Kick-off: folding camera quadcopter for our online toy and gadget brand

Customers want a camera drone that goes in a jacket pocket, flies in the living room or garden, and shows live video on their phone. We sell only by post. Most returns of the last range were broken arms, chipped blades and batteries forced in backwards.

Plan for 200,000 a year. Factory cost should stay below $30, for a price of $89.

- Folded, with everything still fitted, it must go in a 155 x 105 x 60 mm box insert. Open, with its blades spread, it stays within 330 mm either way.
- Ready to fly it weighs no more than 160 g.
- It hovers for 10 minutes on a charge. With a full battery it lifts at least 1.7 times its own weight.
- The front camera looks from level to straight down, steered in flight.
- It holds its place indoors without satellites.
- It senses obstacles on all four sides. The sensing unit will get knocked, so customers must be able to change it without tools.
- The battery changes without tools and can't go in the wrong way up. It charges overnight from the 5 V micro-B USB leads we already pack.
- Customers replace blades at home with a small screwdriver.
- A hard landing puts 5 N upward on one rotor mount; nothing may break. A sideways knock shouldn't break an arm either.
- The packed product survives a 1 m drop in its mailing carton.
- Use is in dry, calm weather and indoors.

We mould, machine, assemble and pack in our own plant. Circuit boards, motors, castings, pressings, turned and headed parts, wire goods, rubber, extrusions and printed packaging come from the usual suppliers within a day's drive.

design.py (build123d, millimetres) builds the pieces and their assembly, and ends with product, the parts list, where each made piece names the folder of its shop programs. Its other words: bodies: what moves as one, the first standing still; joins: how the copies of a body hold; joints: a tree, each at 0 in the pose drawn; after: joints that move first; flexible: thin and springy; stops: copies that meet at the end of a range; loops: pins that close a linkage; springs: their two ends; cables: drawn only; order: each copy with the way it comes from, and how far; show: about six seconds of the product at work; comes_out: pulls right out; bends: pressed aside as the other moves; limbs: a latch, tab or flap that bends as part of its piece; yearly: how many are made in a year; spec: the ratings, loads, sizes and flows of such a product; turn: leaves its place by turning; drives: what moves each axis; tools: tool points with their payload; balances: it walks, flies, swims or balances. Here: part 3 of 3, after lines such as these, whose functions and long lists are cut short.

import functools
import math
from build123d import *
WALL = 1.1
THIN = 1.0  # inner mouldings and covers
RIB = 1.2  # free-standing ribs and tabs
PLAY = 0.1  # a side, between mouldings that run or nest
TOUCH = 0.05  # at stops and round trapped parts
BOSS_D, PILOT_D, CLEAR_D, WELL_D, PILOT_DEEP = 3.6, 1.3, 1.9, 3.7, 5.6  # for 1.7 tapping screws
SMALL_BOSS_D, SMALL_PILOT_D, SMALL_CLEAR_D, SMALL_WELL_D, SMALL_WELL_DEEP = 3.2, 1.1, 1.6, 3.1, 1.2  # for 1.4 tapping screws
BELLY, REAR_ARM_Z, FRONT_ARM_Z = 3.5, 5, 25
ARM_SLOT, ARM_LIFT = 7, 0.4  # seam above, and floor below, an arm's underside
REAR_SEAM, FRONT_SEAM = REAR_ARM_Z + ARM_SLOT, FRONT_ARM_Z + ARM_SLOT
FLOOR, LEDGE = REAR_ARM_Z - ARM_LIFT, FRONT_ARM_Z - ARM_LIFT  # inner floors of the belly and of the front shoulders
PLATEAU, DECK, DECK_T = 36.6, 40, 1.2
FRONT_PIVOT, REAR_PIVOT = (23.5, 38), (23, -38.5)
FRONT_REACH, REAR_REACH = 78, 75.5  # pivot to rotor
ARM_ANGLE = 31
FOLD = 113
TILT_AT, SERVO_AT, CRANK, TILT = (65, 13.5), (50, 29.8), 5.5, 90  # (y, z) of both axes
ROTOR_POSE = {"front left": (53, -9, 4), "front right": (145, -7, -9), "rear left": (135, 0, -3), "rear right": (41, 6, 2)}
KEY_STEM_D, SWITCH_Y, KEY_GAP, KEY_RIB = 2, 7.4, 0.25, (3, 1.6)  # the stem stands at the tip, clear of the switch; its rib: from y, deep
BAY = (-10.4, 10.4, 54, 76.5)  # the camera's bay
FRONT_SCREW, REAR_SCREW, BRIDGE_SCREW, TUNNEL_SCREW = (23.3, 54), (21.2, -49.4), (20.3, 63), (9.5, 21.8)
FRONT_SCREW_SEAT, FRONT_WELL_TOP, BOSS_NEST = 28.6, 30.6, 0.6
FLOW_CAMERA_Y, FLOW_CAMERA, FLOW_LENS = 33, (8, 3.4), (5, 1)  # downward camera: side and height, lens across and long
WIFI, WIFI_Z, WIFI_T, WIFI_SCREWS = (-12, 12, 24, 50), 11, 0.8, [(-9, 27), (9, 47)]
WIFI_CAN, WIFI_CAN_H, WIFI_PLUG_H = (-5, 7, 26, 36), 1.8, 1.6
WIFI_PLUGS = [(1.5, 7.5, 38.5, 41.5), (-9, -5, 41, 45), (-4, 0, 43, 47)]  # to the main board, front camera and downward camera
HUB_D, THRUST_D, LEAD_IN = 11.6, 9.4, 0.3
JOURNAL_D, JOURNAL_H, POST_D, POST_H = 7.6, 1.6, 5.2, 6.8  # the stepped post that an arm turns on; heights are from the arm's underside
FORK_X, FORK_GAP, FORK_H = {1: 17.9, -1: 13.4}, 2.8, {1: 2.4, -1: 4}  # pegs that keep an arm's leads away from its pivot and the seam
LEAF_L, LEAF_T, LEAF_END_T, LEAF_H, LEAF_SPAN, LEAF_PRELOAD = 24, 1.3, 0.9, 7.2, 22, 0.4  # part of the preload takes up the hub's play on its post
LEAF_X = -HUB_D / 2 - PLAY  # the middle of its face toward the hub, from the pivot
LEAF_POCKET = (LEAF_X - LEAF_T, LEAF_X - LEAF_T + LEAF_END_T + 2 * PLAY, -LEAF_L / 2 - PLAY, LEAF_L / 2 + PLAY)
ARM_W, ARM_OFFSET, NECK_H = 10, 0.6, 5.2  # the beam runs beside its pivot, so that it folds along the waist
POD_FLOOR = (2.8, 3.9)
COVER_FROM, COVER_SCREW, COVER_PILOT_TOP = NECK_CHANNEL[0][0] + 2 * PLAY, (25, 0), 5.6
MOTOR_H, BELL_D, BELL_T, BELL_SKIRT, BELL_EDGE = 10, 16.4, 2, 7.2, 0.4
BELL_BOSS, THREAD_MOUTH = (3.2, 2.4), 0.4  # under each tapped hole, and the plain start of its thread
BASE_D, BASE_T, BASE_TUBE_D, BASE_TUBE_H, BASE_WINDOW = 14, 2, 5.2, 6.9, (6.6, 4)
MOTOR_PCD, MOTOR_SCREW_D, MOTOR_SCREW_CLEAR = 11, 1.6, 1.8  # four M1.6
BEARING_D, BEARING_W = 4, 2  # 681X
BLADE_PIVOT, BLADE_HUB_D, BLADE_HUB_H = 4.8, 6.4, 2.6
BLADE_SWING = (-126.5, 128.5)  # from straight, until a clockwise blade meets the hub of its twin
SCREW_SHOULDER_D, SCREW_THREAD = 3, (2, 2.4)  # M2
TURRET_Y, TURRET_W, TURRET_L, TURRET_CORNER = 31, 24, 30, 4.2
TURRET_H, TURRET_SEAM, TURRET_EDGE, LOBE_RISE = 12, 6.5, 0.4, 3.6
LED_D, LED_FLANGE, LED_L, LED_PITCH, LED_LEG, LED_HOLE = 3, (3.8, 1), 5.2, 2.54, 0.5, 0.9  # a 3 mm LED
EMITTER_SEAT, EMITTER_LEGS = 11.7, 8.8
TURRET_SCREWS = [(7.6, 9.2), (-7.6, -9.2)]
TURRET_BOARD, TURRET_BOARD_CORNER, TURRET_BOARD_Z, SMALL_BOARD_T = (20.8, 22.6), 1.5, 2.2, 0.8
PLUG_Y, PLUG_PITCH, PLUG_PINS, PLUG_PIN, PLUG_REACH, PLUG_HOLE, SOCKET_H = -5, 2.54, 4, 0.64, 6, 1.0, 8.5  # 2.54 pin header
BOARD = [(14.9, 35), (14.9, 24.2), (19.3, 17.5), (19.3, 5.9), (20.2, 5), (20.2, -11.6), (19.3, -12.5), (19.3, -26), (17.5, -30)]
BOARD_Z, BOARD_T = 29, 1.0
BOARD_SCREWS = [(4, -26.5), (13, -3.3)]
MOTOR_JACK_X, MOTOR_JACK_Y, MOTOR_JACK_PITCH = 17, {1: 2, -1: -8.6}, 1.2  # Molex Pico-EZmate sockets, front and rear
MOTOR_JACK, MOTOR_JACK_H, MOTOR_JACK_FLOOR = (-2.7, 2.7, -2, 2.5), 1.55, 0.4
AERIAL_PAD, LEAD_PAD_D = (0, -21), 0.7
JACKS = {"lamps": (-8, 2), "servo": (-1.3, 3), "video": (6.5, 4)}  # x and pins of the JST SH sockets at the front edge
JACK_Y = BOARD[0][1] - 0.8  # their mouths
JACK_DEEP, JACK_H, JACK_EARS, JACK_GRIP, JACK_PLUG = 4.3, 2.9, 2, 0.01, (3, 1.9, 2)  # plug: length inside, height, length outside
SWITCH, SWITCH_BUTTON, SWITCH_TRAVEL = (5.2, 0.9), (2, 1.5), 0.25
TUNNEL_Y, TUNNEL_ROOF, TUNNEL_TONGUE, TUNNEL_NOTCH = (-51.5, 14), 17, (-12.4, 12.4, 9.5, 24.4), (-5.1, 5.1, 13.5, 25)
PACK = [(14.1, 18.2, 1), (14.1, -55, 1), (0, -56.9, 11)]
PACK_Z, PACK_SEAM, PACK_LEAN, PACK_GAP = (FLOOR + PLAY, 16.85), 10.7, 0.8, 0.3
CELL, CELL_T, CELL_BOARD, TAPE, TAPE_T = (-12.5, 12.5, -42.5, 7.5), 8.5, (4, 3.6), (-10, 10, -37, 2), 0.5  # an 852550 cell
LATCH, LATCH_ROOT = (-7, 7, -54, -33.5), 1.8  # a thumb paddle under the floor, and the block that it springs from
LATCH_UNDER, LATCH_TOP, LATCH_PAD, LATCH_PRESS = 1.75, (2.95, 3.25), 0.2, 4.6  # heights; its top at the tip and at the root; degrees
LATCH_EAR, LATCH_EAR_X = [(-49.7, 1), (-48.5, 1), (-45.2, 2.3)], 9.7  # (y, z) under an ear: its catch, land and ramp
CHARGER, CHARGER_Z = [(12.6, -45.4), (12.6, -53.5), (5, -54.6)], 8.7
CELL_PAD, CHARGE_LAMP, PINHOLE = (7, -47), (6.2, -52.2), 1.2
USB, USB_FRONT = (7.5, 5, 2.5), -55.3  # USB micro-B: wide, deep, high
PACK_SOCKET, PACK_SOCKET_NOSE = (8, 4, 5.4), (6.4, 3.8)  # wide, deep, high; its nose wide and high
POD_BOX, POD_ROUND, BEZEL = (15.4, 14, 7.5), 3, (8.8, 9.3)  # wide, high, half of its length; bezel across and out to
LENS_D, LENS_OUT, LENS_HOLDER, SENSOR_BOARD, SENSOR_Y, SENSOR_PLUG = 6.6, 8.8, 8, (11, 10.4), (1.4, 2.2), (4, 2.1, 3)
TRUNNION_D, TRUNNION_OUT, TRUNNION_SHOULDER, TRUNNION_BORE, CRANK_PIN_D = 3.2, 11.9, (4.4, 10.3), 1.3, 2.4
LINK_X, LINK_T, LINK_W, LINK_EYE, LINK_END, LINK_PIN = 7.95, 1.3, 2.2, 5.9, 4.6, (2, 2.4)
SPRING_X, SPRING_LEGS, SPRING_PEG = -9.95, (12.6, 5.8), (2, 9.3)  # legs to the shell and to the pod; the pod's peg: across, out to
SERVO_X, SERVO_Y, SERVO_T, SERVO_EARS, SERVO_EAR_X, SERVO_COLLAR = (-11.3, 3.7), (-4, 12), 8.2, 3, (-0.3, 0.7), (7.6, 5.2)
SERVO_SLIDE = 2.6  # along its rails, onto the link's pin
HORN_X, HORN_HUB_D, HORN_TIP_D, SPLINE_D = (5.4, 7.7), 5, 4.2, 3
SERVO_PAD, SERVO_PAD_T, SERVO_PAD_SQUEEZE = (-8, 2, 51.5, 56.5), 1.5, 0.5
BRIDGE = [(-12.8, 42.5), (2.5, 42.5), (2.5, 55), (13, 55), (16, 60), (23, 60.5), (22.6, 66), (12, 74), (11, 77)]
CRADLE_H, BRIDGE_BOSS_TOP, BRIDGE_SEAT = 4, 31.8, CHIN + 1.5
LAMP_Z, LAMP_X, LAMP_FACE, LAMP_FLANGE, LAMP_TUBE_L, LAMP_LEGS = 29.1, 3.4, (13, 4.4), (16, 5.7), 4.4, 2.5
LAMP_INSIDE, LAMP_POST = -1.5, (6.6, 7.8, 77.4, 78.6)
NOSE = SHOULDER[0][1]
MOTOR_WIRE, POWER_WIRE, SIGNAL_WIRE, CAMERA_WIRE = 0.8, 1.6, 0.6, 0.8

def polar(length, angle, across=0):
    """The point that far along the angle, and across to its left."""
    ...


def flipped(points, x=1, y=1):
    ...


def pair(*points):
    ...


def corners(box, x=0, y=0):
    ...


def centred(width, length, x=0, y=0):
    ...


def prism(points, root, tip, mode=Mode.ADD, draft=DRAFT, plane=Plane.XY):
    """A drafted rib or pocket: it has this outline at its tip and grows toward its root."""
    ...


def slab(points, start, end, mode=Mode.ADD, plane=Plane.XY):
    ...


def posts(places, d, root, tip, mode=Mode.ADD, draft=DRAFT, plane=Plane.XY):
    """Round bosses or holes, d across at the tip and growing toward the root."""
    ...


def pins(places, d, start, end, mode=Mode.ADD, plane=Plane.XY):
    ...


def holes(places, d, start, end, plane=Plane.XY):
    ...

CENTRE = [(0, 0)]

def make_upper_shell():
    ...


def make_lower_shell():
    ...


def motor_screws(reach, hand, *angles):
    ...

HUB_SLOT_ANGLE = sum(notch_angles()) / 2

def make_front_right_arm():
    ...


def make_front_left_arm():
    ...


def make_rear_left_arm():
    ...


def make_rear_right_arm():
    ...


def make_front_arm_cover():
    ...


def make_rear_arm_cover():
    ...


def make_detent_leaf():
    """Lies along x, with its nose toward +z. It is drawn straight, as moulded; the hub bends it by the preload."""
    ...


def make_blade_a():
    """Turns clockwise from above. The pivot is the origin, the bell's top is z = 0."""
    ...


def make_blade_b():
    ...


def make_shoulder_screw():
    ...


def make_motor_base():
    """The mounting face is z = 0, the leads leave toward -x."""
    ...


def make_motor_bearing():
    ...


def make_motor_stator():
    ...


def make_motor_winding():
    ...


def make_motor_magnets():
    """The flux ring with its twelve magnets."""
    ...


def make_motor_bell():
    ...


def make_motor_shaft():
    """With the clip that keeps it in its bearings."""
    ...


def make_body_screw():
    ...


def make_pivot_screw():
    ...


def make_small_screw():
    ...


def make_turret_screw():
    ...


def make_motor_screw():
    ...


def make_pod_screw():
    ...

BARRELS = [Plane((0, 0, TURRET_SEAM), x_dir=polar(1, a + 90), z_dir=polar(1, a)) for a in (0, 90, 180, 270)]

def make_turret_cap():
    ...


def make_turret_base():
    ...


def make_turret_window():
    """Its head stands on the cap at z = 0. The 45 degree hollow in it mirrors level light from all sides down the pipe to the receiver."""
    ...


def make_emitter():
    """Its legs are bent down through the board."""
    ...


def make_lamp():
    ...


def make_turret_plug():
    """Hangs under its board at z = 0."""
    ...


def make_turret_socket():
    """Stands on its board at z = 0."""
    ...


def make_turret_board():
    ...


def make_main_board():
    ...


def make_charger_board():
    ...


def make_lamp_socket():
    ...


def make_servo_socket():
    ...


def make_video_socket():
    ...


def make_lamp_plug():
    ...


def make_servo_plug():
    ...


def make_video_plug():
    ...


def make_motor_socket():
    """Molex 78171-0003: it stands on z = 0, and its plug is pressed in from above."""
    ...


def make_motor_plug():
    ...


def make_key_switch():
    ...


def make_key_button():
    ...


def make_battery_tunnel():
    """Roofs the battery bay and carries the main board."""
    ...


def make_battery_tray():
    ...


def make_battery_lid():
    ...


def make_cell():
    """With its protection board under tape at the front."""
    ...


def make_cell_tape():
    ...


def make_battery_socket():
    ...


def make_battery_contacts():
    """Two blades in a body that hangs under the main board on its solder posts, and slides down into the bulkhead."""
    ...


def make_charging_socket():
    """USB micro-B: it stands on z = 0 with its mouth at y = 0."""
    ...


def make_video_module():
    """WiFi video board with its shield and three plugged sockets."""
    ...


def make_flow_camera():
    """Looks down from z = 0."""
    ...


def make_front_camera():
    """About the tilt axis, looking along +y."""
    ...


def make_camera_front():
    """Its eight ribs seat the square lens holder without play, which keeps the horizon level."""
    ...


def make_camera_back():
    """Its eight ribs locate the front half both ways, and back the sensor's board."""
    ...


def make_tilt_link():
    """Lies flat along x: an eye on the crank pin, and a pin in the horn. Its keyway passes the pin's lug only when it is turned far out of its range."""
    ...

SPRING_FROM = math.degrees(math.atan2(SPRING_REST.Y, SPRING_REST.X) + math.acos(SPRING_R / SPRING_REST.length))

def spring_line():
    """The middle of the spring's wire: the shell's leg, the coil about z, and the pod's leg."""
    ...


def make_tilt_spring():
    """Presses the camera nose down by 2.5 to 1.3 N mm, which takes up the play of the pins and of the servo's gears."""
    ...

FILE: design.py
def make_servo_case():
    """About its output axis, which is x."""
    with BuildPart() as case:
        slab([(*p, 0.6) for p in corners((*SERVO_Y, -SERVO_T / 2, SERVO_T / 2))], *SERVO_X, plane=Plane.YZ)
        slab(corners((SERVO_Y[0] - SERVO_EARS, SERVO_Y[1] + SERVO_EARS, 0.6 - SERVO_T / 2, SERVO_T / 2 - 0.6)), *SERVO_EAR_X, plane=Plane.YZ)
        holes([(SERVO_Y[0] - SERVO_EARS / 2, 0), (SERVO_Y[1] + SERVO_EARS / 2, 0)], SMALL_CLEAR_D, *SERVO_EAR_X, Plane.YZ)
        pins(CENTRE, SERVO_COLLAR[0], SERVO_X[1], SERVO_COLLAR[1], plane=Plane.YZ)
        holes(CENTRE, SPLINE_D + 0.06, SERVO_EAR_X[1], SERVO_COLLAR[1], Plane.YZ)
    return case.part


def make_servo_horn():
    with BuildPart() as horn:
        with BuildSketch(Plane.YZ.offset(HORN_X[0])):
            Circle(HORN_HUB_D / 2)
            with Locations((0, -CRANK / 2)):
                SlotCenterToCenter(CRANK, HORN_TIP_D, rotation=90)
        extrude(amount=HORN_X[1] - HORN_X[0])
        pins(CENTRE, SPLINE_D, SERVO_EAR_X[1] + TOUCH, HORN_X[0], plane=Plane.YZ)
        holes([(0, -CRANK)], LINK_PIN[0] + 2 * PLAY, *HORN_X, Plane.YZ)
    return horn.part


def make_servo_pad():
    """The upper shell presses it on the servo."""
    with BuildPart() as pad:
        slab(corners(SERVO_PAD), 0, SERVO_PAD_T)
    return pad.part


@functools.cache
def make_camera_bridge():
    """Roofs the camera's bay, cradles the servo and keeps the trunnions down."""
    top, (y0, y1) = SERVO_AT[1] - SERVO_T / 2, [SERVO_AT[0] + y for y in SERVO_Y]
    with BuildPart() as bridge:
        slab(BRIDGE + flipped(BRIDGE[:2:-1], -1), LEDGE, top)
        # Two rails, each with a gap in which an ear of the servo slides up to its stop
        for x0, x1 in ((SERVO_X[0], SERVO_EAR_X[0] - SERVO_SLIDE - 2 * PLAY), (SERVO_EAR_X[1] + PLAY, BRIDGE[1][0] - PLAY)):
            for y in (y0 - PLAY - RIB / 2, y1 + PLAY + RIB / 2):
                prism(corners((x0, x1, y - RIB / 2, y + RIB / 2)), top, top + CRADLE_H)
        for side in (1, -1):
            finger = centred(WALL, TRUNNION_D - 2 * PLAY, side * (BAY[1] + WALL / 2 + 2 * PLAY), TILT_AT[0])
            prism(corners(finger), LEDGE, TILT_AT[1] + TRUNNION_D / 2 + PLAY)
        cup, seat = WELL_D + 2 * WALL + 3 * PLAY, BRIDGE_SEAT + WALL
        pins(pair(BRIDGE_SCREW), cup + 2 * THIN, LEDGE, seat + THIN)
        holes(pair(BRIDGE_SCREW), cup, LEDGE, seat)
        posts(pair(BRIDGE_SCREW), BOSS_D, seat + THIN, BRIDGE_BOSS_TOP)
        holes(pair(BRIDGE_SCREW), PILOT_D, LEDGE, BRIDGE_BOSS_TOP)
    return bridge.part


def make_lamp_lens():
    """Its face is z = 0, its two lamp tubes point to -z."""
    inside, up = LAMP_INSIDE, FRONT_SEAM - PLAY - LAMP_Z
    with BuildPart() as lens:
        slab(corners((-LAMP_FACE[0] / 2, LAMP_FACE[0] / 2, up - LAMP_FACE[1], up)), inside, 0)
        slab(corners((-LAMP_FLANGE[0] / 2, LAMP_FLANGE[0] / 2, up - LAMP_FLANGE[1], up)), inside - RIB, inside)
        posts(pair((LAMP_X, 0)), LED_D + 2 * WALL + PLAY, inside - RIB, inside - RIB - LAMP_TUBE_L)
        posts(pair((LAMP_X, 0)), LED_D + TOUCH, inside - RIB - LAMP_TUBE_L, inside - RIB, Mode.SUBTRACT, 0.6)
    return lens.part


# Arms: side, ahead, pivot, height, reach, and the blade that they carry.
# Diagonal rotors turn alike, so that their torques cancel and steer the yaw
ARMS = {
    "front right": (1, 1, FRONT_PIVOT, FRONT_ARM_Z, FRONT_REACH, "B"),
    "front left": (-1, 1, FRONT_PIVOT, FRONT_ARM_Z, FRONT_REACH, "A"),
    "rear left": (-1, -1, REAR_PIVOT, REAR_ARM_Z, REAR_REACH, "B"),
    "rear right": (1, -1, REAR_PIVOT, REAR_ARM_Z, REAR_REACH, "A"),
}
UPSIDE_DOWN = Rot(180, 0, 0)


def hand(name):
    return ARMS[name][0] * ARMS[name][1]


def heading(name):
    side, ahead, *_ = ARMS[name]
    return ahead * (90 - side * (90 - ARM_ANGLE))


def arm_place(name):
    side, _, (x, y), z, *_ = ARMS[name]
    return Location((side * x, y, z), (0, 0, heading(name)))


def beam_place(name):
    return arm_place(name) * Pos(0, hand(name) * ARM_OFFSET)


def motor_place(name):
    return beam_place(name) * Pos(ARMS[name][4], 0, POD_FLOOR[1])


def rotor_place(name):
    return motor_place(name) * Rot(0, 0, ROTOR_POSE[name][0] - heading(name))


def pivot_place(name, k):
    return rotor_place(name) * Rot(0, 0, 180 * k) * Pos(BLADE_PIVOT, 0, MOTOR_H)


def blade_place(name, k):
    return pivot_place(name, k) * Rot(0, 0, ROTOR_POSE[name][1 + k])


def leaf_place(name):
    side, _, (x, y), z, *_ = ARMS[name]
    return Plane((side * (x + LEAF_X), y, z - ARM_LIFT + LEAF_H / 2), x_dir=(0, 1, 0), z_dir=(side, 0, 0)).location


def motor_jack_place(name):
    side, ahead, *_ = ARMS[name]
    return Location((side * MOTOR_JACK_X, MOTOR_JACK_Y[ahead], BOARD_Z + BOARD_T), (0, 0, 90 - 90 * ahead))


def spot(place, *point):
    return [round(v, 3) for v in (place * Pos(*point or (0, 0, 0))).position]


def way(place, *direction):
    return [round(b - a, 3) for a, b in zip(spot(place), spot(place, *direction))]


TURRET = Pos(0, TURRET_Y, DECK)
BOARD_TOP = BOARD_Z + BOARD_T
CAMERA, SERVO = Pos(0, *TILT_AT), Pos(0, *SERVO_AT)
CRANK_PIN, HORN_PIN = [[LINK_X, y, z - CRANK] for y, z in (TILT_AT, SERVO_AT)]
LINK = Plane(CRANK_PIN, x_dir=Vector(HORN_PIN) - Vector(CRANK_PIN), z_dir=(-1, 0, 0)).offset(-LINK_T).location
LINK_TURN = 270 - math.degrees(math.atan2(SERVO_AT[1] - TILT_AT[1], SERVO_AT[0] - TILT_AT[0]))  # hanging straight down, its keyway meets the lug
SPRING = Plane((SPRING_X, *TILT_AT), x_dir=(0, *polar(1, SPRING_FROM)), z_dir=(1, 0, 0)).location
LENS = Plane((0, NOSE, LAMP_Z), x_dir=(-1, 0, 0), z_dir=(0, 1, 0)).location
LAMP_SEAT = LAMP_INSIDE - RIB - LAMP_TUBE_L
CELL_Z = PACK_Z[0] + THIN + TAPE_T
JACK_AT = {name: Pos(x, JACK_Y, BOARD_TOP) for name, (x, _) in JACKS.items()}


def lead(d, colour, *points):
    return {"d": d, "finish": f"{colour} plastic", "through": [[body, [round(v, 2) for v in at], list(toward)] for body, at, toward in points]}


def motor_leads(name):
    """Three leads: down the channel, round the pivot's post, up the hub's slot, and in a loop through the fork to their plug."""
    side, ahead, (x, y), z, reach, _ = ARMS[name]
    body, beam, root, turn = f"{name} arm", beam_place(name), arm_place(name), hand(name)
    inward, pitch, ring = way(beam, -1, 0, 0), MOTOR_WIRE + 0.05, (POST_D + JOURNAL_D) / 4 + TOUCH

    def in_hub(out, angle, across, height, toward):
        (along, beside), (dx, dy) = polar(out, angle, across), polar(1, angle + toward)
        return (body, spot(root, along, turn * beside, height), way(root, dx, turn * dy, 0) if toward else (0, 0, 1))

    for k, colour in enumerate(("red", "black", "white")[::turn]):
        beside = turn * (k - 1) * pitch
        aside = turn * (-2.55 + (k - 1) * pitch / 2 * (1, 0, 1)[k])
        round_post, height = (-1, -1, 1)[k], (2.85, 2.05, 2.05)[k]  # two pass the post on one side, one on the other
        points = [
            (body, spot(beam, reach - BASE_WINDOW[0] + 0.9, beside, POD_FLOOR[1] + 0.7), inward),
            (body, spot(beam, reach - 15, beside, 3.3), inward),
            (body, spot(beam, COVER_SCREW[0] + 14, aside, 3.4 if k == 1 else 2.7), inward),
            (body, spot(beam, COVER_SCREW[0] - 2, aside, 3.4 if k == 1 else 2.7), inward),
            (body, spot(root, COVER_FROM + 3, beside, height), inward),
            (body, spot(root, COVER_FROM - 0.5, beside, height), inward),
            in_hub(ring + 0.2, round_post * 45, 0, height, round_post * 100),
            *[in_hub(ring, 90, 0, height, 90)] * (round_post > 0),
            in_hub(ring, HUB_SLOT_ANGLE - round_post * 50 - (k - 0.7) * 14, 0, height, round_post * 90),
            in_hub(ring + 0.2, HUB_SLOT_ANGLE, (0.7 - k) * pitch, height + 3.1, 0),
        ]
        lane, jack = (k - 1) * pitch, motor_jack_place(name)
        plug = spot(jack, side * ahead * (1 - k) * MOTOR_JACK_PITCH, MOTOR_JACK[3], MOTOR_JACK_H - MOTOR_WIRE / 2 - TOUCH)
        if ahead > 0:
            over, fork = z + 9.4, y - LEAF_POCKET[3] - RIB / 2
            loop = [((x - 7.5, y - 1 + lane, over), (-1, 0.1, 0)), ((x - 11.5 - lane, y - 4.5, over), (0, -1, 0)), ((FORK_X[1] - lane, fork + 1, over - 1.2), (0, -1, 0)), ((abs(plug[0]), plug[1] + 9, plug[2] + 0.5), (0, -1, 0))]
        else:
            over = TUNNEL_ROOF + THIN + 2
            loop = [((FORK_X[-1] + 1, y - lane, over), (-1, 0, 0.1)), ((FORK_X[-1] - 4 - lane, y + 1 - lane / 2, over + 4.5), (0, 0.3, 1)), ((14.2 - lane, BOARD[-1][1] - 1, plug[2] + 0.4), (0.3, 1, 0)), ((abs(plug[0]), plug[1] - 9, plug[2] + 0.5), (0, 1, 0))]
        points += [("frame", (side * at[0], *at[1:]), (side * to[0], *to[1:])) for at, to in loop]
        yield lead(MOTOR_WIRE, colour, *points, ("frame", plug, (0, -ahead, 0)))


def other_leads():
    plug_y, plug_z = JACK_Y + JACK_PLUG[2], BOARD_TOP + JACK_H / 2
    wifi_top, middle = WIFI_Z + WIFI_T + WIFI_PLUG_H, CELL_Z + CELL_T / 2
    to_board, to_front, to_flow = [((x0 + x1) / 2, (y0 + y1) / 2, wifi_top) for x0, x1, y0, y1 in WIFI_PLUGS]
    fore, aft, up, down = (0, 1, 0), (0, -1, 0), (0, 0, 1), (0, 0, -1)
    for side, colour in ((1, "red"), (-1, "black")):
        yield lead(POWER_WIRE, colour, ("battery", (side * 7, CELL[3] + CELL_BOARD[0], middle + 1.2), fore), ("battery", (side * PACK_SOCKET[0] / 2, PACK[0][1] - 2.7, middle + 1.2), (-side, 0, 0)))
        edge, high = side * (CELL[1] - 0.35), CELL_Z + CELL_T - 0.4
        yield lead(SIGNAL_WIRE, colour, ("battery", (side * CELL_PAD[0], CELL_PAD[1], CHARGER_Z + SMALL_BOARD_T), up), ("battery", (side * 10, -45.4, high - 0.4), (side, 0.5, 0.2)), ("battery", (edge, CELL[2] + 2, high), fore), ("battery", (edge, CELL[3], high), fore), ("battery", (side * 10.5, CELL[3] + 2.8, middle + CELL_BOARD[1] / 2), down))
        for k, x in enumerate((LAMP_X, -LAMP_X)):
            lane, high = -13.3 - 0.7 * (side < 0), LAMP_Z + 0.7 * k
            leg = (x + side * LED_PITCH / 2, NOSE + LAMP_SEAT - LED_FLANGE[1] - LAMP_LEGS, LAMP_Z)
            turn = (leg[0] - 3, 68.2 - 0.7 * (side > 0), LAMP_Z + 0.7 * (1 - k))
            yield lead(SIGNAL_WIRE, colour, ("frame", (JACKS["lamps"][0] + side / 2, plug_y, plug_z + 0.6 * (0.5 - k)), fore), ("frame", (lane, 48, LAMP_Z + 0.7 * (1 - k)), fore), ("frame", (lane, 63, turn[2]), fore), ("frame", (-9.5, turn[1], turn[2]), (1, 0, 0)) if k == 0 else ("frame", (-10.4, turn[1], turn[2]), (1, 0.1, 0)), ("frame", leg, fore))
    for k, colour in enumerate(("orange", "red", "brown")):
        yield lead(SIGNAL_WIRE, colour, ("frame", (-5 - 0.7 * k, SERVO_AT[0] + SERVO_Y[0], SERVO_AT[1] + 1.7), aft), ("frame", (JACKS["servo"][0] + 1 - k, plug_y, plug_z), aft))
    for k, colour in enumerate(("red", "black", "white", "yellow")):
        x = JACKS["video"][0] + 1.5 - k
        yield lead(SIGNAL_WIRE, colour, ("frame", (x, plug_y, plug_z), fore), ("frame", (x, plug_y + 3.6, plug_z - 4), down), ("frame", (to_board[0] + 1.5 - k, *to_board[1:]), down))
    cheek = -BAY[1] - WALL - 2.9
    yield lead(CAMERA_WIRE, "black", ("camera", (-SENSOR_PLUG[0] / 2, *TILT_AT), (-1, 0, 0)), ("camera", (-TRUNNION_OUT + 0.2, *TILT_AT), (-1, 0, 0)), ("frame", (cheek + 0.1, TILT_AT[0] - 2.6, TILT_AT[1]), aft), ("frame", (cheek + 0.4, 52, 16.5), aft), ("frame", (-9.5, 45.5, 17.5), (0.7, -0.7, -0.2)), ("frame", to_front, down))
    yield lead(CAMERA_WIRE, "black", ("frame", (0, FLOW_CAMERA_Y + FLOW_CAMERA[0] / 2, FLOOR + 2.8), fore), ("frame", (-2, 48.5, 8.6), fore), ("frame", (-2, 51.4, 12), up), ("frame", (-2, 51.2, 14.5), up), ("frame", (-2, 48, 17.3), aft), ("frame", to_flow, down))
    yield lead(SIGNAL_WIRE, "white", ("frame", (-10.5, 32, WIFI_Z + WIFI_T), up), ("frame", (-11, 28, 20), (0, -0.7, 0.7)), ("frame", (-11, 10, 23), aft))  # WiFi aerial
    yield lead(SIGNAL_WIRE, "white", ("frame", (*AERIAL_PAD, BOARD_TOP), up), ("frame", (0, AERIAL_PAD[1] - 3, BOARD_TOP + 3), aft), ("frame", (0, -46, BOARD_TOP + 1), aft))  # 2.4 GHz aerial: a quarter wave, open at its tip, which rests in the tail


if __name__ == "__main__":
    body_screw, small_screw, motor_screw, pod_screw, shoulder_screw = make_body_screw(), make_small_screw(), make_motor_screw(), make_pod_screw(), make_shoulder_screw()
    base, bearing, stator, winding, bell, magnets, shaft = make_motor_base(), make_motor_bearing(), make_motor_stator(), make_motor_winding(), make_motor_bell(), make_motor_magnets(), make_motor_shaft()
    blade_a, blade_b, leaf, emitter, lamp, turret_screw = make_blade_a(), make_blade_b(), make_detent_leaf(), make_emitter(), make_lamp(), make_turret_screw()
    front_cover, rear_cover, pivot_screw, motor_socket, motor_lead_plug = make_front_arm_cover(), make_rear_arm_cover(), make_pivot_screw(), make_motor_socket(), make_motor_plug()

    assembly = Compound(children=[
        Location() * make_lower_shell(),  # Lower shell-1
        Location() * make_upper_shell(),  # Upper shell-1
        Location() * make_battery_tunnel(),  # Battery tunnel-1
        Location() * make_camera_bridge(),  # Camera bridge-1
        arm_place("front right") * make_front_right_arm(),  # Front right arm-1
        arm_place("front left") * make_front_left_arm(),  # Front left arm-1
        arm_place("rear left") * make_rear_left_arm(),  # Rear left arm-1
        arm_place("rear right") * make_rear_right_arm(),  # Rear right arm-1
        *[beam_place(name) * front_cover for name in ARMS if "front" in name],  # Front arm cover
        *[beam_place(name) * rear_cover for name in ARMS if "rear" in name],  # Rear arm cover
        *[leaf_place(name) * leaf for name in ARMS],  # Detent leaf
        *[motor_place(name) * base for name in ARMS],  # Motor base
        *[motor_place(name) * Pos(0, 0, z) * bearing for name in ARMS for z in (0, BASE_TUBE_H - BEARING_W)],  # Motor bearing
        *[motor_place(name) * stator for name in ARMS],  # Motor stator
        *[motor_place(name) * winding for name in ARMS],  # Motor winding
        *[rotor_place(name) * bell for name in ARMS],  # Motor bell
        *[rotor_place(name) * magnets for name in ARMS],  # Motor magnets
        *[rotor_place(name) * shaft for name in ARMS],  # Motor shaft
        *[beam_place(name) * Pos(*at, POD_FLOOR[0]) * UPSIDE_DOWN * motor_screw for name in ARMS for at in motor_screws(ARMS[name][4], 0, 135, 225)],  # Motor screw
        *[beam_place(name) * Pos(*at, POD_FLOOR[0] - WALL - PLAY) * UPSIDE_DOWN * pod_screw for name in ARMS for at in motor_screws(ARMS[name][4], 0, 45, 315)],  # Pod screw
        *[beam_place(name) * Pos(*COVER_SCREW, SMALL_WELL_DEEP) * UPSIDE_DOWN * small_screw for name in ARMS],  # Small screw
        *[Pos(*at, WIFI_Z + WIFI_T) * small_screw for at in WIFI_SCREWS],  # Small screw
        *[blade_place(name, k) * blade_a for name in ARMS if ARMS[name][5] == "A" for k in (0, 1)],  # Blade A
        *[blade_place(name, k) * blade_b for name in ARMS if ARMS[name][5] == "B" for k in (0, 1)],  # Blade B
        *[pivot_place(name, k) * shoulder_screw for name in ARMS for k in (0, 1)],  # Shoulder screw
        TURRET * make_turret_base(),  # Turret base-1
        TURRET * make_turret_cap(),  # Turret cap-1
        TURRET * Pos(0, 0, TURRET_H) * make_turret_window(),  # Turret window-1
        TURRET * Pos(0, 0, TURRET_BOARD_Z) * make_turret_board(),  # Turret board-1
        TURRET * Pos(0, PLUG_Y, TURRET_BOARD_Z) * make_turret_plug(),  # Turret plug-1
        *[TURRET * plane.offset(EMITTER_SEAT).location * emitter for plane in BARRELS],  # Emitter
        *[TURRET * Pos(*at, SMALL_WELL_DEEP) * UPSIDE_DOWN * turret_screw for at in TURRET_SCREWS],  # Turret screw
        Pos(0, 0, BOARD_Z) * make_main_board(),  # Main board-1
        Pos(0, TURRET_Y + PLUG_Y, BOARD_TOP) * make_turret_socket(),  # Turret socket-1
        Pos(0, SWITCH_Y, BOARD_TOP) * make_key_switch(),  # Key switch-1
        Pos(0, SWITCH_Y, BOARD_TOP) * make_key_button(),  # Key button-1
        JACK_AT["lamps"] * make_lamp_socket(),  # Lamp socket-1
        JACK_AT["lamps"] * make_lamp_plug(),  # Lamp plug-1
        JACK_AT["servo"] * make_servo_socket(),  # Servo socket-1
        JACK_AT["servo"] * make_servo_plug(),  # Servo plug-1
        JACK_AT["video"] * make_video_socket(),  # Video socket-1
        JACK_AT["video"] * make_video_plug(),  # Video plug-1
        *[motor_jack_place(name) * motor_socket for name in ARMS],  # Motor socket
        *[motor_jack_place(name) * motor_lead_plug for name in ARMS],  # Motor plug
        Pos(0, 0, WIFI_Z) * make_video_module(),  # Video module-1
        Pos(0, FLOW_CAMERA_Y, FLOOR) * make_flow_camera(),  # Flow camera-1
        Location() * make_battery_contacts(),  # Battery contacts-1
        LENS * make_lamp_lens(),  # Lamp lens-1
        *[LENS * Pos(*at, LAMP_SEAT) * lamp for at in pair((LAMP_X, 0))],  # Lamp
        CAMERA * make_camera_front(),  # Camera front-1
        CAMERA * make_camera_back(),  # Camera back-1
        CAMERA * make_front_camera(),  # Camera module-1
        SERVO * make_servo_case(),  # Servo case-1
        SERVO * make_servo_horn(),  # Servo horn-1
        Pos(0, 0, SERVO_AT[1] + SERVO_T / 2) * make_servo_pad(),  # Servo pad-1
        LINK * make_tilt_link(),  # Tilt link-1
        SPRING * make_tilt_spring(),  # Tilt spring-1
        Location() * make_battery_tray(),  # Battery tray-1
        Location() * make_battery_lid(),  # Battery lid-1
        Pos(0, 0, PACK_Z[0] + THIN) * make_cell_tape(),  # Cell tape-1
        Pos(0, 0, CELL_Z) * make_cell(),  # Cell-1
        Location() * make_battery_socket(),  # Battery socket-1
        Pos(0, 0, CHARGER_Z) * make_charger_board(),  # Charger board-1
        Pos(0, USB_FRONT, CHARGER_Z + SMALL_BOARD_T) * make_charging_socket(),  # Charging socket-1
        *[Pos(*at, FRONT_SCREW_SEAT) * UPSIDE_DOWN * body_screw for at in pair(FRONT_SCREW)],  # Body screw
        *[Pos(*at, REAR_SEAM - WALL) * UPSIDE_DOWN * body_screw for at in pair(REAR_SCREW)],  # Body screw
        *[Pos(*at, BRIDGE_SEAT) * UPSIDE_DOWN * body_screw for at in pair(BRIDGE_SCREW)],  # Body screw
        *[Pos(*at, TUNNEL_ROOF + THIN) * body_screw for at in pair(TUNNEL_SCREW)],  # Body screw
        *[Pos(*at, BOARD_TOP) * body_screw for at in pair(*BOARD_SCREWS)],  # Body screw
        *[arm_place(name) * UPSIDE_DOWN * pivot_screw for name in ARMS],  # Pivot screw
    ])


def copies(piece, *numbers):
    return [f"{piece}-{n}" for n in numbers]


def one(*pieces):
    return [f"{piece}-1" for piece in pieces]


def moulded(folder, material="ABS", finish="#d9dadb plastic", **more):
    return {"folder": folder, "material": material, "finish": finish, **more}


def bought(name, material, finish, grams, **more):
    return {"bought": name, "material": material, "finish": finish, "grams": grams, **more}


def tapped(d, pitch, start, end):
    return {"male": False, "d": d, "pitch": pitch, "from": list(start), "to": list(end)}


def put(pieces, *toward, travel=20):
    return {"put": pieces, "from": list(toward), "travel": travel}


MOTOR = "brushless outrunner motor 1303, 4000 KV, 0.3 ohm, 3.7 V 3 A, shaft 1.5"
TILT_SERVO = "hobby servo 2 g with horn, plastic gears, 3.7 V, 0.02 N m"
KEY_SWITCH = "tactile switch 5.2 x 5.2 x 1.5, surface mount, 1.6 N"
BLACK, DARK = "#3b3b3c plastic", "#2e2e30 plastic"
Z_AXIS, X_AXIS = [0, 0, 1], [1, 0, 0]

bodies, joints, stops, drives, bends, arm_steps, blade_steps, cables = {"frame": []}, [], [], [], [], [], [], []
spin, stow, fold = {}, {}, {}
for n, (name, (side, ahead, _, _, _, letter)) in enumerate(ARMS.items(), 1):
    arm_copy, cover = f"{name.capitalize()} arm-1", f"{name.split()[0].capitalize()} arm cover-{(n - 1) % 2 + 1}"
    twins = (2 * n - 1, 2 * n)
    fixed = [f"Motor base-{n}", f"Motor stator-{n}", f"Motor winding-{n}", *copies("Motor bearing", *twins)]
    turning = [f"Motor bell-{n}", f"Motor magnets-{n}", f"Motor shaft-{n}"]
    blades = copies(f"Blade {letter}", *((1, 2) if ahead > 0 else (3, 4)))
    bodies[f"{name} arm"] = [arm_copy, cover, *fixed, *copies("Motor screw", *twins), *copies("Pod screw", *twins), f"Small screw-{n}"]
    bodies[f"{name} rotor"] = [*turning, *copies("Shoulder screw", *twins)]
    # Before an arm folds, its rotor is turned across it and both blades are laid back along it.
    fold[f"{name} fold"] = -hand(name) * FOLD
    across = (heading(name) - hand(name) * 6 + 90 - ROTOR_POSE[name][0] + 180) % 360 - 180
    laid = {f"{name} rotor": across, **{f"{name} blade {k + 1}": (90, -90)[k] - ROTOR_POSE[name][1 + k] for k in (0, 1)}}
    stow.update(laid)
    joints.append({"name": f"{name} fold", "type": "hinge", "on": "frame", "moves": f"{name} arm", "at": spot(arm_place(name)), "axis": Z_AXIS, "range": sorted((0, fold[f"{name} fold"])), "after": laid, "holds_by": [f"Detent leaf-{n}", arm_copy]})
    joints.append({"name": f"{name} rotor", "type": "hinge", "on": f"{name} arm", "moves": f"{name} rotor", "at": spot(motor_place(name)), "axis": Z_AXIS})
    for k, blade in enumerate(blades):
        bodies[f"{name} blade {k + 1}"] = [blade]
        swing = sorted(end * (1 if letter == "A" else -1) - ROTOR_POSE[name][1 + k] for end in BLADE_SWING)
        joints.append({"name": f"{name} blade {k + 1}", "type": "hinge", "on": f"{name} rotor", "moves": f"{name} blade {k + 1}", "at": spot(pivot_place(name, k)), "axis": Z_AXIS, "range": swing, "holds_by": "load"})  # it swings freely; spin, not weight, pulls it straight
    stops += [{"joint": f"{name} fold", "at": end, "between": [arm_copy, "Lower shell-1"]} for end in (0, fold[f"{name} fold"])]
    bends.append([f"Detent leaf-{n}", arm_copy])
    drives.append({"joint": f"{name} rotor", "by": [f"Motor base-{n}", f"Motor bell-{n}"], "rated": 0.004, "peak": 0.0065, "speed": 57000})  # at 1.8 and 2.9 A; 9,500 rpm and 0.68 N on a full cell
    spin[f"{name} rotor"] = 360 * (-1 if letter == "A" else 1)
    arm_steps.append({"group": f"{name} arm", "steps": [{"put": [arm_copy]}, put(fixed + turning, 0, 0, 1), put(copies("Motor screw", *twins), 0, 0, -1), put([cover], 0, 0, -1, travel=30), put([*copies("Pod screw", *twins), f"Small screw-{n}"], 0, 0, -1)]})
    blade_steps += [put(blades, 0, 0, 1), put(copies("Shoulder screw", *twins), 0, 0, 1)]
    cables += motor_leads(name)

for side in ("right", "left"):  # a front leg passes only when the rear arm on its side is folded
    front, rear = [next(joint for joint in joints if joint["name"] == f"{end} {side} fold") for end in ("front", "rear")]
    front["after"] = {**rear["after"], rear["name"]: fold[rear["name"]], **front["after"]}

product = {
    "name": "Folding camera quadcopter",
    "yearly": 200000,
    "pieces": {
        "Upper shell": moulded("upper_shell"),
        "Lower shell": moulded("lower_shell"),
        "Battery tunnel": moulded("battery_tunnel"),
        "Camera bridge": moulded("camera_bridge"),
        "Front right arm": moulded("front_right_arm"),
        "Front left arm": moulded("front_left_arm"),
        "Rear left arm": moulded("rear_left_arm"),
        "Rear right arm": moulded("rear_right_arm"),
        "Front arm cover": moulded("front_arm_cover"),
        "Rear arm cover": moulded("rear_arm_cover"),
        "Detent leaf": moulded("detent_leaf", "acetal (POM)", "white plastic", flexible=True),
        "Blade A": moulded("blade_a", "PA6", DARK),
        "Blade B": moulded("blade_b", "PA6", DARK),
        "Shoulder screw": {"folder": "shoulder_screw", "material": "cold-heading steel C10C", "finish": "blackened steel", "threads": [{"male": True, "d": SCREW_THREAD[0], "pitch": 0.4, "from": [0, 0, 0], "to": [0, 0, -SCREW_THREAD[1]]}]},  # its thread comes with a dry nylon patch and takes no liquid locker; driven to 0.05 N m
        "Turret base": moulded("turret_base", finish=BLACK),
        "Turret cap": moulded("turret_cap", finish=BLACK),
        "Turret window": moulded("turret_window", "PC", "black plastic"),  # dyed to pass infrared only
        "Camera front": moulded("camera_front", finish=BLACK),
        "Camera back": moulded("camera_back", finish=BLACK),
        "Tilt link": moulded("tilt_link", "acetal (POM)", "black plastic"),
        "Tilt spring": {"folder": "tilt_spring", "material": "stainless spring steel 301", "finish": "steel", "flexible": True},
        "Lamp lens": moulded("lamp_lens", "PC", "clear"),
        "Battery tray": moulded("battery_tray"),
        "Battery lid": moulded("battery_lid"),
        "Main board": {"folder": "main_board", "material": "FR4", "finish": "green plastic"},
        "Turret board": {"folder": "turret_board", "material": "FR4", "finish": "green plastic"},
        "Charger board": {"folder": "charger_board", "material": "FR4", "finish": "green plastic"},
        "Motor base": bought(MOTOR, "aluminium", "aluminium", 0.8, threads=[tapped(MOTOR_SCREW_D, 0.35, (*at, 0), (*at, BASE_T)) for at in motor_screws(0, 0, 45, 135, 225, 315)]),
        "Motor bearing": bought(MOTOR, "bearing steel", "steel", 0.12),
        "Motor stator": bought(MOTOR, "silicon steel", "#b8741f paint", 1.3),
        "Motor winding": bought(MOTOR, "copper", "#e07a12 paint", 1.2),
        "Motor bell": bought(MOTOR, "aluminium", "#f1f1f2 paint", 0.9, threads=[tapped(SCREW_THREAD[0], 0.4, (*at, MOTOR_H - THREAD_MOUTH), (*at, MOTOR_H - BELL_BOSS[1])) for at in pair((BLADE_PIVOT, 0))]),
        "Motor magnets": bought(MOTOR, "steel and NdFeB", "steel", 1.8),
        "Motor shaft": bought(MOTOR, "hardened steel", "blackened steel", 0.16),
        "Servo case": bought(TILT_SERVO, "plastic", "black plastic", 1.9),
        "Servo horn": bought(TILT_SERVO, "acetal", "white plastic", 0.15),  # its hole is opened for the link's pin
        "Servo pad": bought("self-adhesive foam pad 1.5 x 5 x 10", "foam", "black foam", 0.02),
        "Camera module": bought("camera module 720p, 2.8 V, with lead", "plastic and glass", "black plastic", 0.7),
        "Flow camera": bought("optical flow camera module, 2.8 V, with lead", "plastic and glass", "black plastic", 0.4),
        "Video module": bought("WiFi video module 2.4 GHz for two cameras, 3.7 V 1 W", "circuit board", "#1d4f91 plastic", 2.0),
        "Cell": bought("lithium polymer pouch cell 852550, 3.7 V, 1100 mAh, 15 C, with protection board and thermistor", "foil pouch, lithium polymer", "silver foil", 21),
        "Cell tape": bought("double-sided foam tape 0.5 x 20 x 39", "foam", "black foam", 0.1),
        "Battery socket": bought("battery socket for 2 blades, 3 mm pitch, 15 A", "nylon and brass", "black plastic", 0.4),
        "Battery contacts": bought("battery plug with 2 blades, 3 mm pitch, 15 A, board mount on a 12 mm neck", "nylon and brass", "black plastic", 0.9),
        "Charging socket": bought("USB micro-B socket, surface mount, 5 V", "stainless steel", "steel", 0.2),
        "Emitter": bought("infrared LED 3 mm, 940 nm, 1.3 V 20 mA, legs bent", "epoxy", "#20242c plastic", 0.1),
        "Lamp": bought("white LED 3 mm, 3 V 10 mA", "epoxy", "clear", 0.1),
        "Turret plug": bought("board plug, 4 square pins at 2.54, short tails", "nylon and brass", "black plastic", 0.2),
        "Turret socket": bought("board socket for 4 square pins at 2.54, short tails", "nylon and brass", "black plastic", 0.35),
        "Key switch": bought(KEY_SWITCH, "stainless steel and nylon", "steel", 0.06),
        "Key button": bought(KEY_SWITCH, "brass", "brass", 0.02),
        **{f"{name} socket": bought(f"JST SH socket, {JACKS[key][1]} pins, side entry", "nylon and brass", "white plastic", 0.07) for name, key in (("Lamp", "lamps"), ("Servo", "servo"), ("Video", "video"))},
        **{f"{name} plug": bought(f"JST SH plug, {JACKS[key][1]} pins", "nylon and brass", "white plastic", 0.05) for name, key in (("Lamp", "lamps"), ("Servo", "servo"), ("Video", "video"))},
        "Motor socket": bought("Molex Pico-EZmate socket, 3 pins at 1.2, top entry, 2.5 A rms", "nylon and brass", "black plastic", 0.05),
        "Motor plug": bought("Molex Pico-EZmate plug, 3 pins at 1.2, 2.5 A rms", "nylon and brass", "white plastic", 0.04),
        "Body screw": {"bought": "TAPPING 1.7x6"},
        "Pivot screw": {"bought": "TAPPING 1.7x10"},
        "Small screw": {"bought": "TAPPING 1.4x4"},
        "Turret screw": {"bought": "TAPPING 1.4x5"},
        # These two clamp ABS: they come with a dry nylon patch, take no liquid locker, and are driven to 0.025 N m (14 MPa under the head)
        "Motor screw": {"bought": "ISO7045 M1.6x3"},
        "Pod screw": {"bought": "ISO7045 M1.6x4"},
    },
    "bodies": {
        **bodies,
        "camera": one("Camera front", "Camera back", "Camera module"),
        "horn": one("Servo horn"),
        "link": one("Tilt link"),
        "battery": one("Battery tray", "Battery lid", "Cell", "Cell tape", "Battery socket", "Charger board", "Charging socket"),
        "button": one("Key button"),
    },
    "joins": [
        [*one("Camera front", "Camera back"), "glue"],
        [*one("Camera module", "Camera front"), "glue"],
        [*one("Servo pad", "Servo case"), "glue"],
        [*one("Battery lid", "Battery tray"), "weld"],  # by ultrasound; the rim is drawn as welded, without its energy director
        [*one("Cell tape", "Battery tray"), "glue"],
        [*one("Cell", "Cell tape"), "glue"],
        [*one("Charging socket", "Charger board"), "solder"],
        [*one("Flow camera", "Lower shell"), "glue"],
        [*one("Turret window", "Turret cap"), "glue"],
        [*one("Turret base", "Upper shell"), "snap"],  # 55 degree barbs that catch 0.5: it pulls off with about 9 N
        *[[copy, "Turret board-1", "solder"] for copy in ["Turret plug-1", *copies("Emitter", 1, 2, 3, 4)]],
        *[[copy, "Main board-1", "solder"] for copy in [*one("Turret socket", "Key switch", "Lamp socket", "Servo socket", "Video socket", "Battery contacts"), *copies("Motor socket", 1, 2, 3, 4)]],
        *[[f"Motor plug-{n}", f"Motor socket-{n}", "press"] for n in (1, 2, 3, 4)],  # as the three below
        *[[*one(f"{name} plug", f"{name} socket"), "press"] for name in ("Lamp", "Servo", "Video")],  # they hold by their own friction lock and unplug by hand
        *[[copy, "Lamp lens-1", "glue"] for copy in copies("Lamp", 1, 2)],
    ],
    "joints": [
        *joints,
        {"name": "servo", "type": "hinge", "on": "frame", "moves": "horn", "at": spot(SERVO, HORN_X[0], 0, 0), "axis": X_AXIS, "range": [-TILT, 0]},
        {"name": "camera tilt", "type": "hinge", "on": "frame", "moves": "camera", "at": spot(CAMERA), "axis": X_AXIS, "range": [-TILT, 0]},
        {"name": "link pin", "type": "hinge", "on": "horn", "moves": "link", "at": HORN_PIN, "axis": X_AXIS},
        {"name": "battery", "type": "slide", "on": "frame", "moves": "battery", "at": [0, 0, PACK_SEAM], "axis": [0, -1, 0], "range": [0, 77], "comes_out": True, "after": {"latch": LATCH_PRESS}},
        {"name": "key button", "type": "slide", "on": "frame", "moves": "button", "at": [0, SWITCH_Y, BOARD_TOP], "axis": [0, 0, -1], "range": [0, SWITCH_TRAVEL]},
    ],
    "loops": [{"between": ["link", "camera"], "at": CRANK_PIN, "axis": X_AXIS}],
    "limbs": [
        {"name": "latch", "of": "Battery tray-1", "box": [[-LATCH_EAR_X - LEAD_IN, LATCH[2] - LEAD_IN, 0], [LATCH_EAR_X + LEAD_IN, LATCH[3], BELLY]], "at": [0, LATCH[3], (LATCH_UNDER + LATCH_TOP[1]) / 2], "axis": [-1, 0, 0], "range": [0, LATCH_PRESS]},
    ],
    "stops": [*stops, {"joint": "battery", "at": 0, "between": one("Battery tray", "Battery contacts")}],
    "bends": bends,
    "springs": [{"copy": "Tilt spring-1", "from": ["frame", spot(SPRING, *spring_line() @ 0)], "to": ["camera", spot(SPRING, *spring_line() @ 1)]}],
    "drives": [*drives, {"joint": "servo", "by": one("Servo case", "Servo horn"), "rated": 0.006, "peak": 0.02, "speed": 300}],
    "tools": [{"on": "Camera front-1", "at": spot(CAMERA, 0, BEZEL[1], 0), "payload_kg": 0}],  # it carries nothing but its cameras
    "balances": True,
    # Rails: VCELL, 3.7 V, from the cell through its protection board and the blade contacts, to the main board's power switch and regulator;
    #   VBAT, 4.6 A in hover and 12.5 A at full thrust, behind that switch (two P transistors); +3V3, 150 mA, from the regulator, which only VBAT enables;
    #   USB 5 V, 0.25 A, into the charger board.
    # The power key closes the switch, the flight processor holds it closed, and lets go at a long press or a flat cell; off, under 5 uA flow.
    # Each motor: its own three-phase bridge on VBAT, 2.9 A peak (2.4 A rms a lead), three 28 AWG leads and a keyed plug; no brake or encoder.
    # Servo: VBAT, 0.25 A, and a timer output, by its 3-pin plug. Video module and both cameras: VBAT, 0.3 A, and a serial port, by the 4-pin plug.
    # Lamps: VBAT and a transistor, 20 mA, by the 2-pin plug. Turret: +3V3, 30 mA, and a serial port, by its pin header.
    # Gyroscope, barometer and radio sit on the main board. Stop: the processor cuts all four bridges; the power key, or pulling the battery, cuts their supply.
    "cables": [*cables, *other_leads()],
    "order": [
        {"put": one("Lower shell")},
        put(one("Flow camera"), 0, 0, 1, travel=35),
        put(one("Video module"), 0, 0, 1, travel=30),
        put(copies("Small screw", 5, 6), 0, 0, 1, travel=30),
        {"group": "lamps", "steps": [{"put": one("Lamp lens")}, put(copies("Lamp", 1, 2), 0, -1, 0)]},
        {"group": "camera pod", "steps": [
            {"put": one("Camera front")},
            put(one("Camera module"), 0, -1, 0),
            put(one("Camera back"), 0, -1, 0),
            {**put(one("Tilt link"), 1, 0, 0), "turn": {"at": CRANK_PIN, "axis": X_AXIS, "angle": LINK_TURN}},
            put(one("Tilt spring"), -1, 0, 0),
        ]},
        put(["@camera pod"], 0, 0, 1, travel=35),  # the spring is wound up as its leg goes into the slot
        put(one("Camera bridge"), 0, 0, 1),
        put(copies("Body screw", 5, 6), 0, 0, -1),
        {"put": one("Servo case", "Servo horn"), "path": [[-SERVO_SLIDE, 0, 0], [0, 0, 20]]},
        put(one("Servo pad"), 0, 0, 1),
        put(["@lamps"], 0, 0, 1),
        *arm_steps,  # each motor's plug is passed through its pod and hub, and the leads are laid, before the cover goes on
        *[put([f"@{name} arm"], 0, 0, 1, travel=40) for name in ARMS],
        put(copies("Detent leaf", 1, 2, 3, 4), 0, 0, 1, travel=30),
        put(one("Battery tunnel"), 0, 0, 1, travel=30),
        put(copies("Body screw", 7, 8), 0, 0, 1),
        {"group": "controller", "steps": [
            {"put": one("Main board")},
            put([*one("Turret socket", "Lamp socket", "Servo socket", "Video socket"), *copies("Motor socket", 1, 2, 3, 4)], 0, 0, 1),
            put(one("Key switch", "Key button"), 0, 0, 1),
            put(one("Battery contacts"), 0, 0, -1),
        ]},
        put(["@controller"], 0, 0, 1, travel=35),
        put(copies("Body screw", 9, 10, 11, 12), 0, 0, 1),
        {"put": one("Lamp plug", "Servo plug", "Video plug"), "path": [[0, JACK_PLUG[0] + 0.3, 0], [0, 0, 15]]},
        put(copies("Motor plug", 1, 2, 3, 4), 0, 0, 1),  # with their leads laid in the forks
        put(one("Upper shell"), 0, 0, 1, travel=35),
        put(copies("Pivot screw", 1, 2, 3, 4), 0, 0, -1, travel=30),
        put(copies("Body screw", 1, 2, 3, 4), 0, 0, -1, travel=30),
        *blade_steps,
        {"group": "turret", "steps": [
            {"put": one("Turret base")},
            {"group": "turret circuit", "steps": [{"put": one("Turret board")}, put(one("Turret plug"), 0, 0, -1), put(copies("Emitter", 1, 2, 3, 4), 0, 0, 1)]},
            put(["@turret circuit"], 0, 0, 1),
            {"group": "turret top", "steps": [{"put": one("Turret cap")}, put(one("Turret window"), 0, 0, 1)]},
            put(["@turret top"], 0, 0, 1),
            put(copies("Turret screw", 1, 2), 0, 0, -1),
        ]},
        put(["@turret"], 0, 0, 1),
        {"group": "battery", "steps": [
            {"put": one("Battery tray")},
            put(one("Cell tape", "Battery socket"), 0, 0, 1),
            put(one("Cell"), 0, 0, 1),
            {"group": "charger", "steps": [{"put": one("Charger board")}, put(one("Charging socket"), 0, 0, 1)]},
            put(["@charger"], 0, 0, 1),
            put(one("Battery lid"), 0, 0, 1),
        ]},
        put(["@battery"], 0, -1, 0, travel=80),
    ],
    "show": [
        {"move": {"key button": SWITCH_TRAVEL}, "seconds": 0.2},
        {"move": {"key button": 0}, "seconds": 0.2},
        {"light": True, "seconds": 0.2},
        {"move": {**{joint: 3 * turn for joint, turn in spin.items()}, "servo": -TILT}, "seconds": 1.5, "steady": True},
        {"move": {**{joint: 6 * turn for joint, turn in spin.items()}, "servo": 0}, "seconds": 1.5, "steady": True},
        {"move": {joint: angle + 7 * spin.get(joint, 0) for joint, angle in stow.items()}, "seconds": 1},
        {"move": {joint: angle for joint, angle in fold.items() if "rear" in joint}, "seconds": 1},
        {"move": {joint: angle for joint, angle in fold.items() if "front" in joint}, "seconds": 1},
    ],
    "spec": {
        "grams": 124, "volts": 3.7, "watts": 17, "run_hours": 0.17,  # in hover
        "loads": [{"on": f"{name.capitalize()} arm-1", "newtons": 5, "way": Z_AXIS, "at": spot(motor_place(name))} for name in ARMS],  # a hard landing on one arm
    },
}
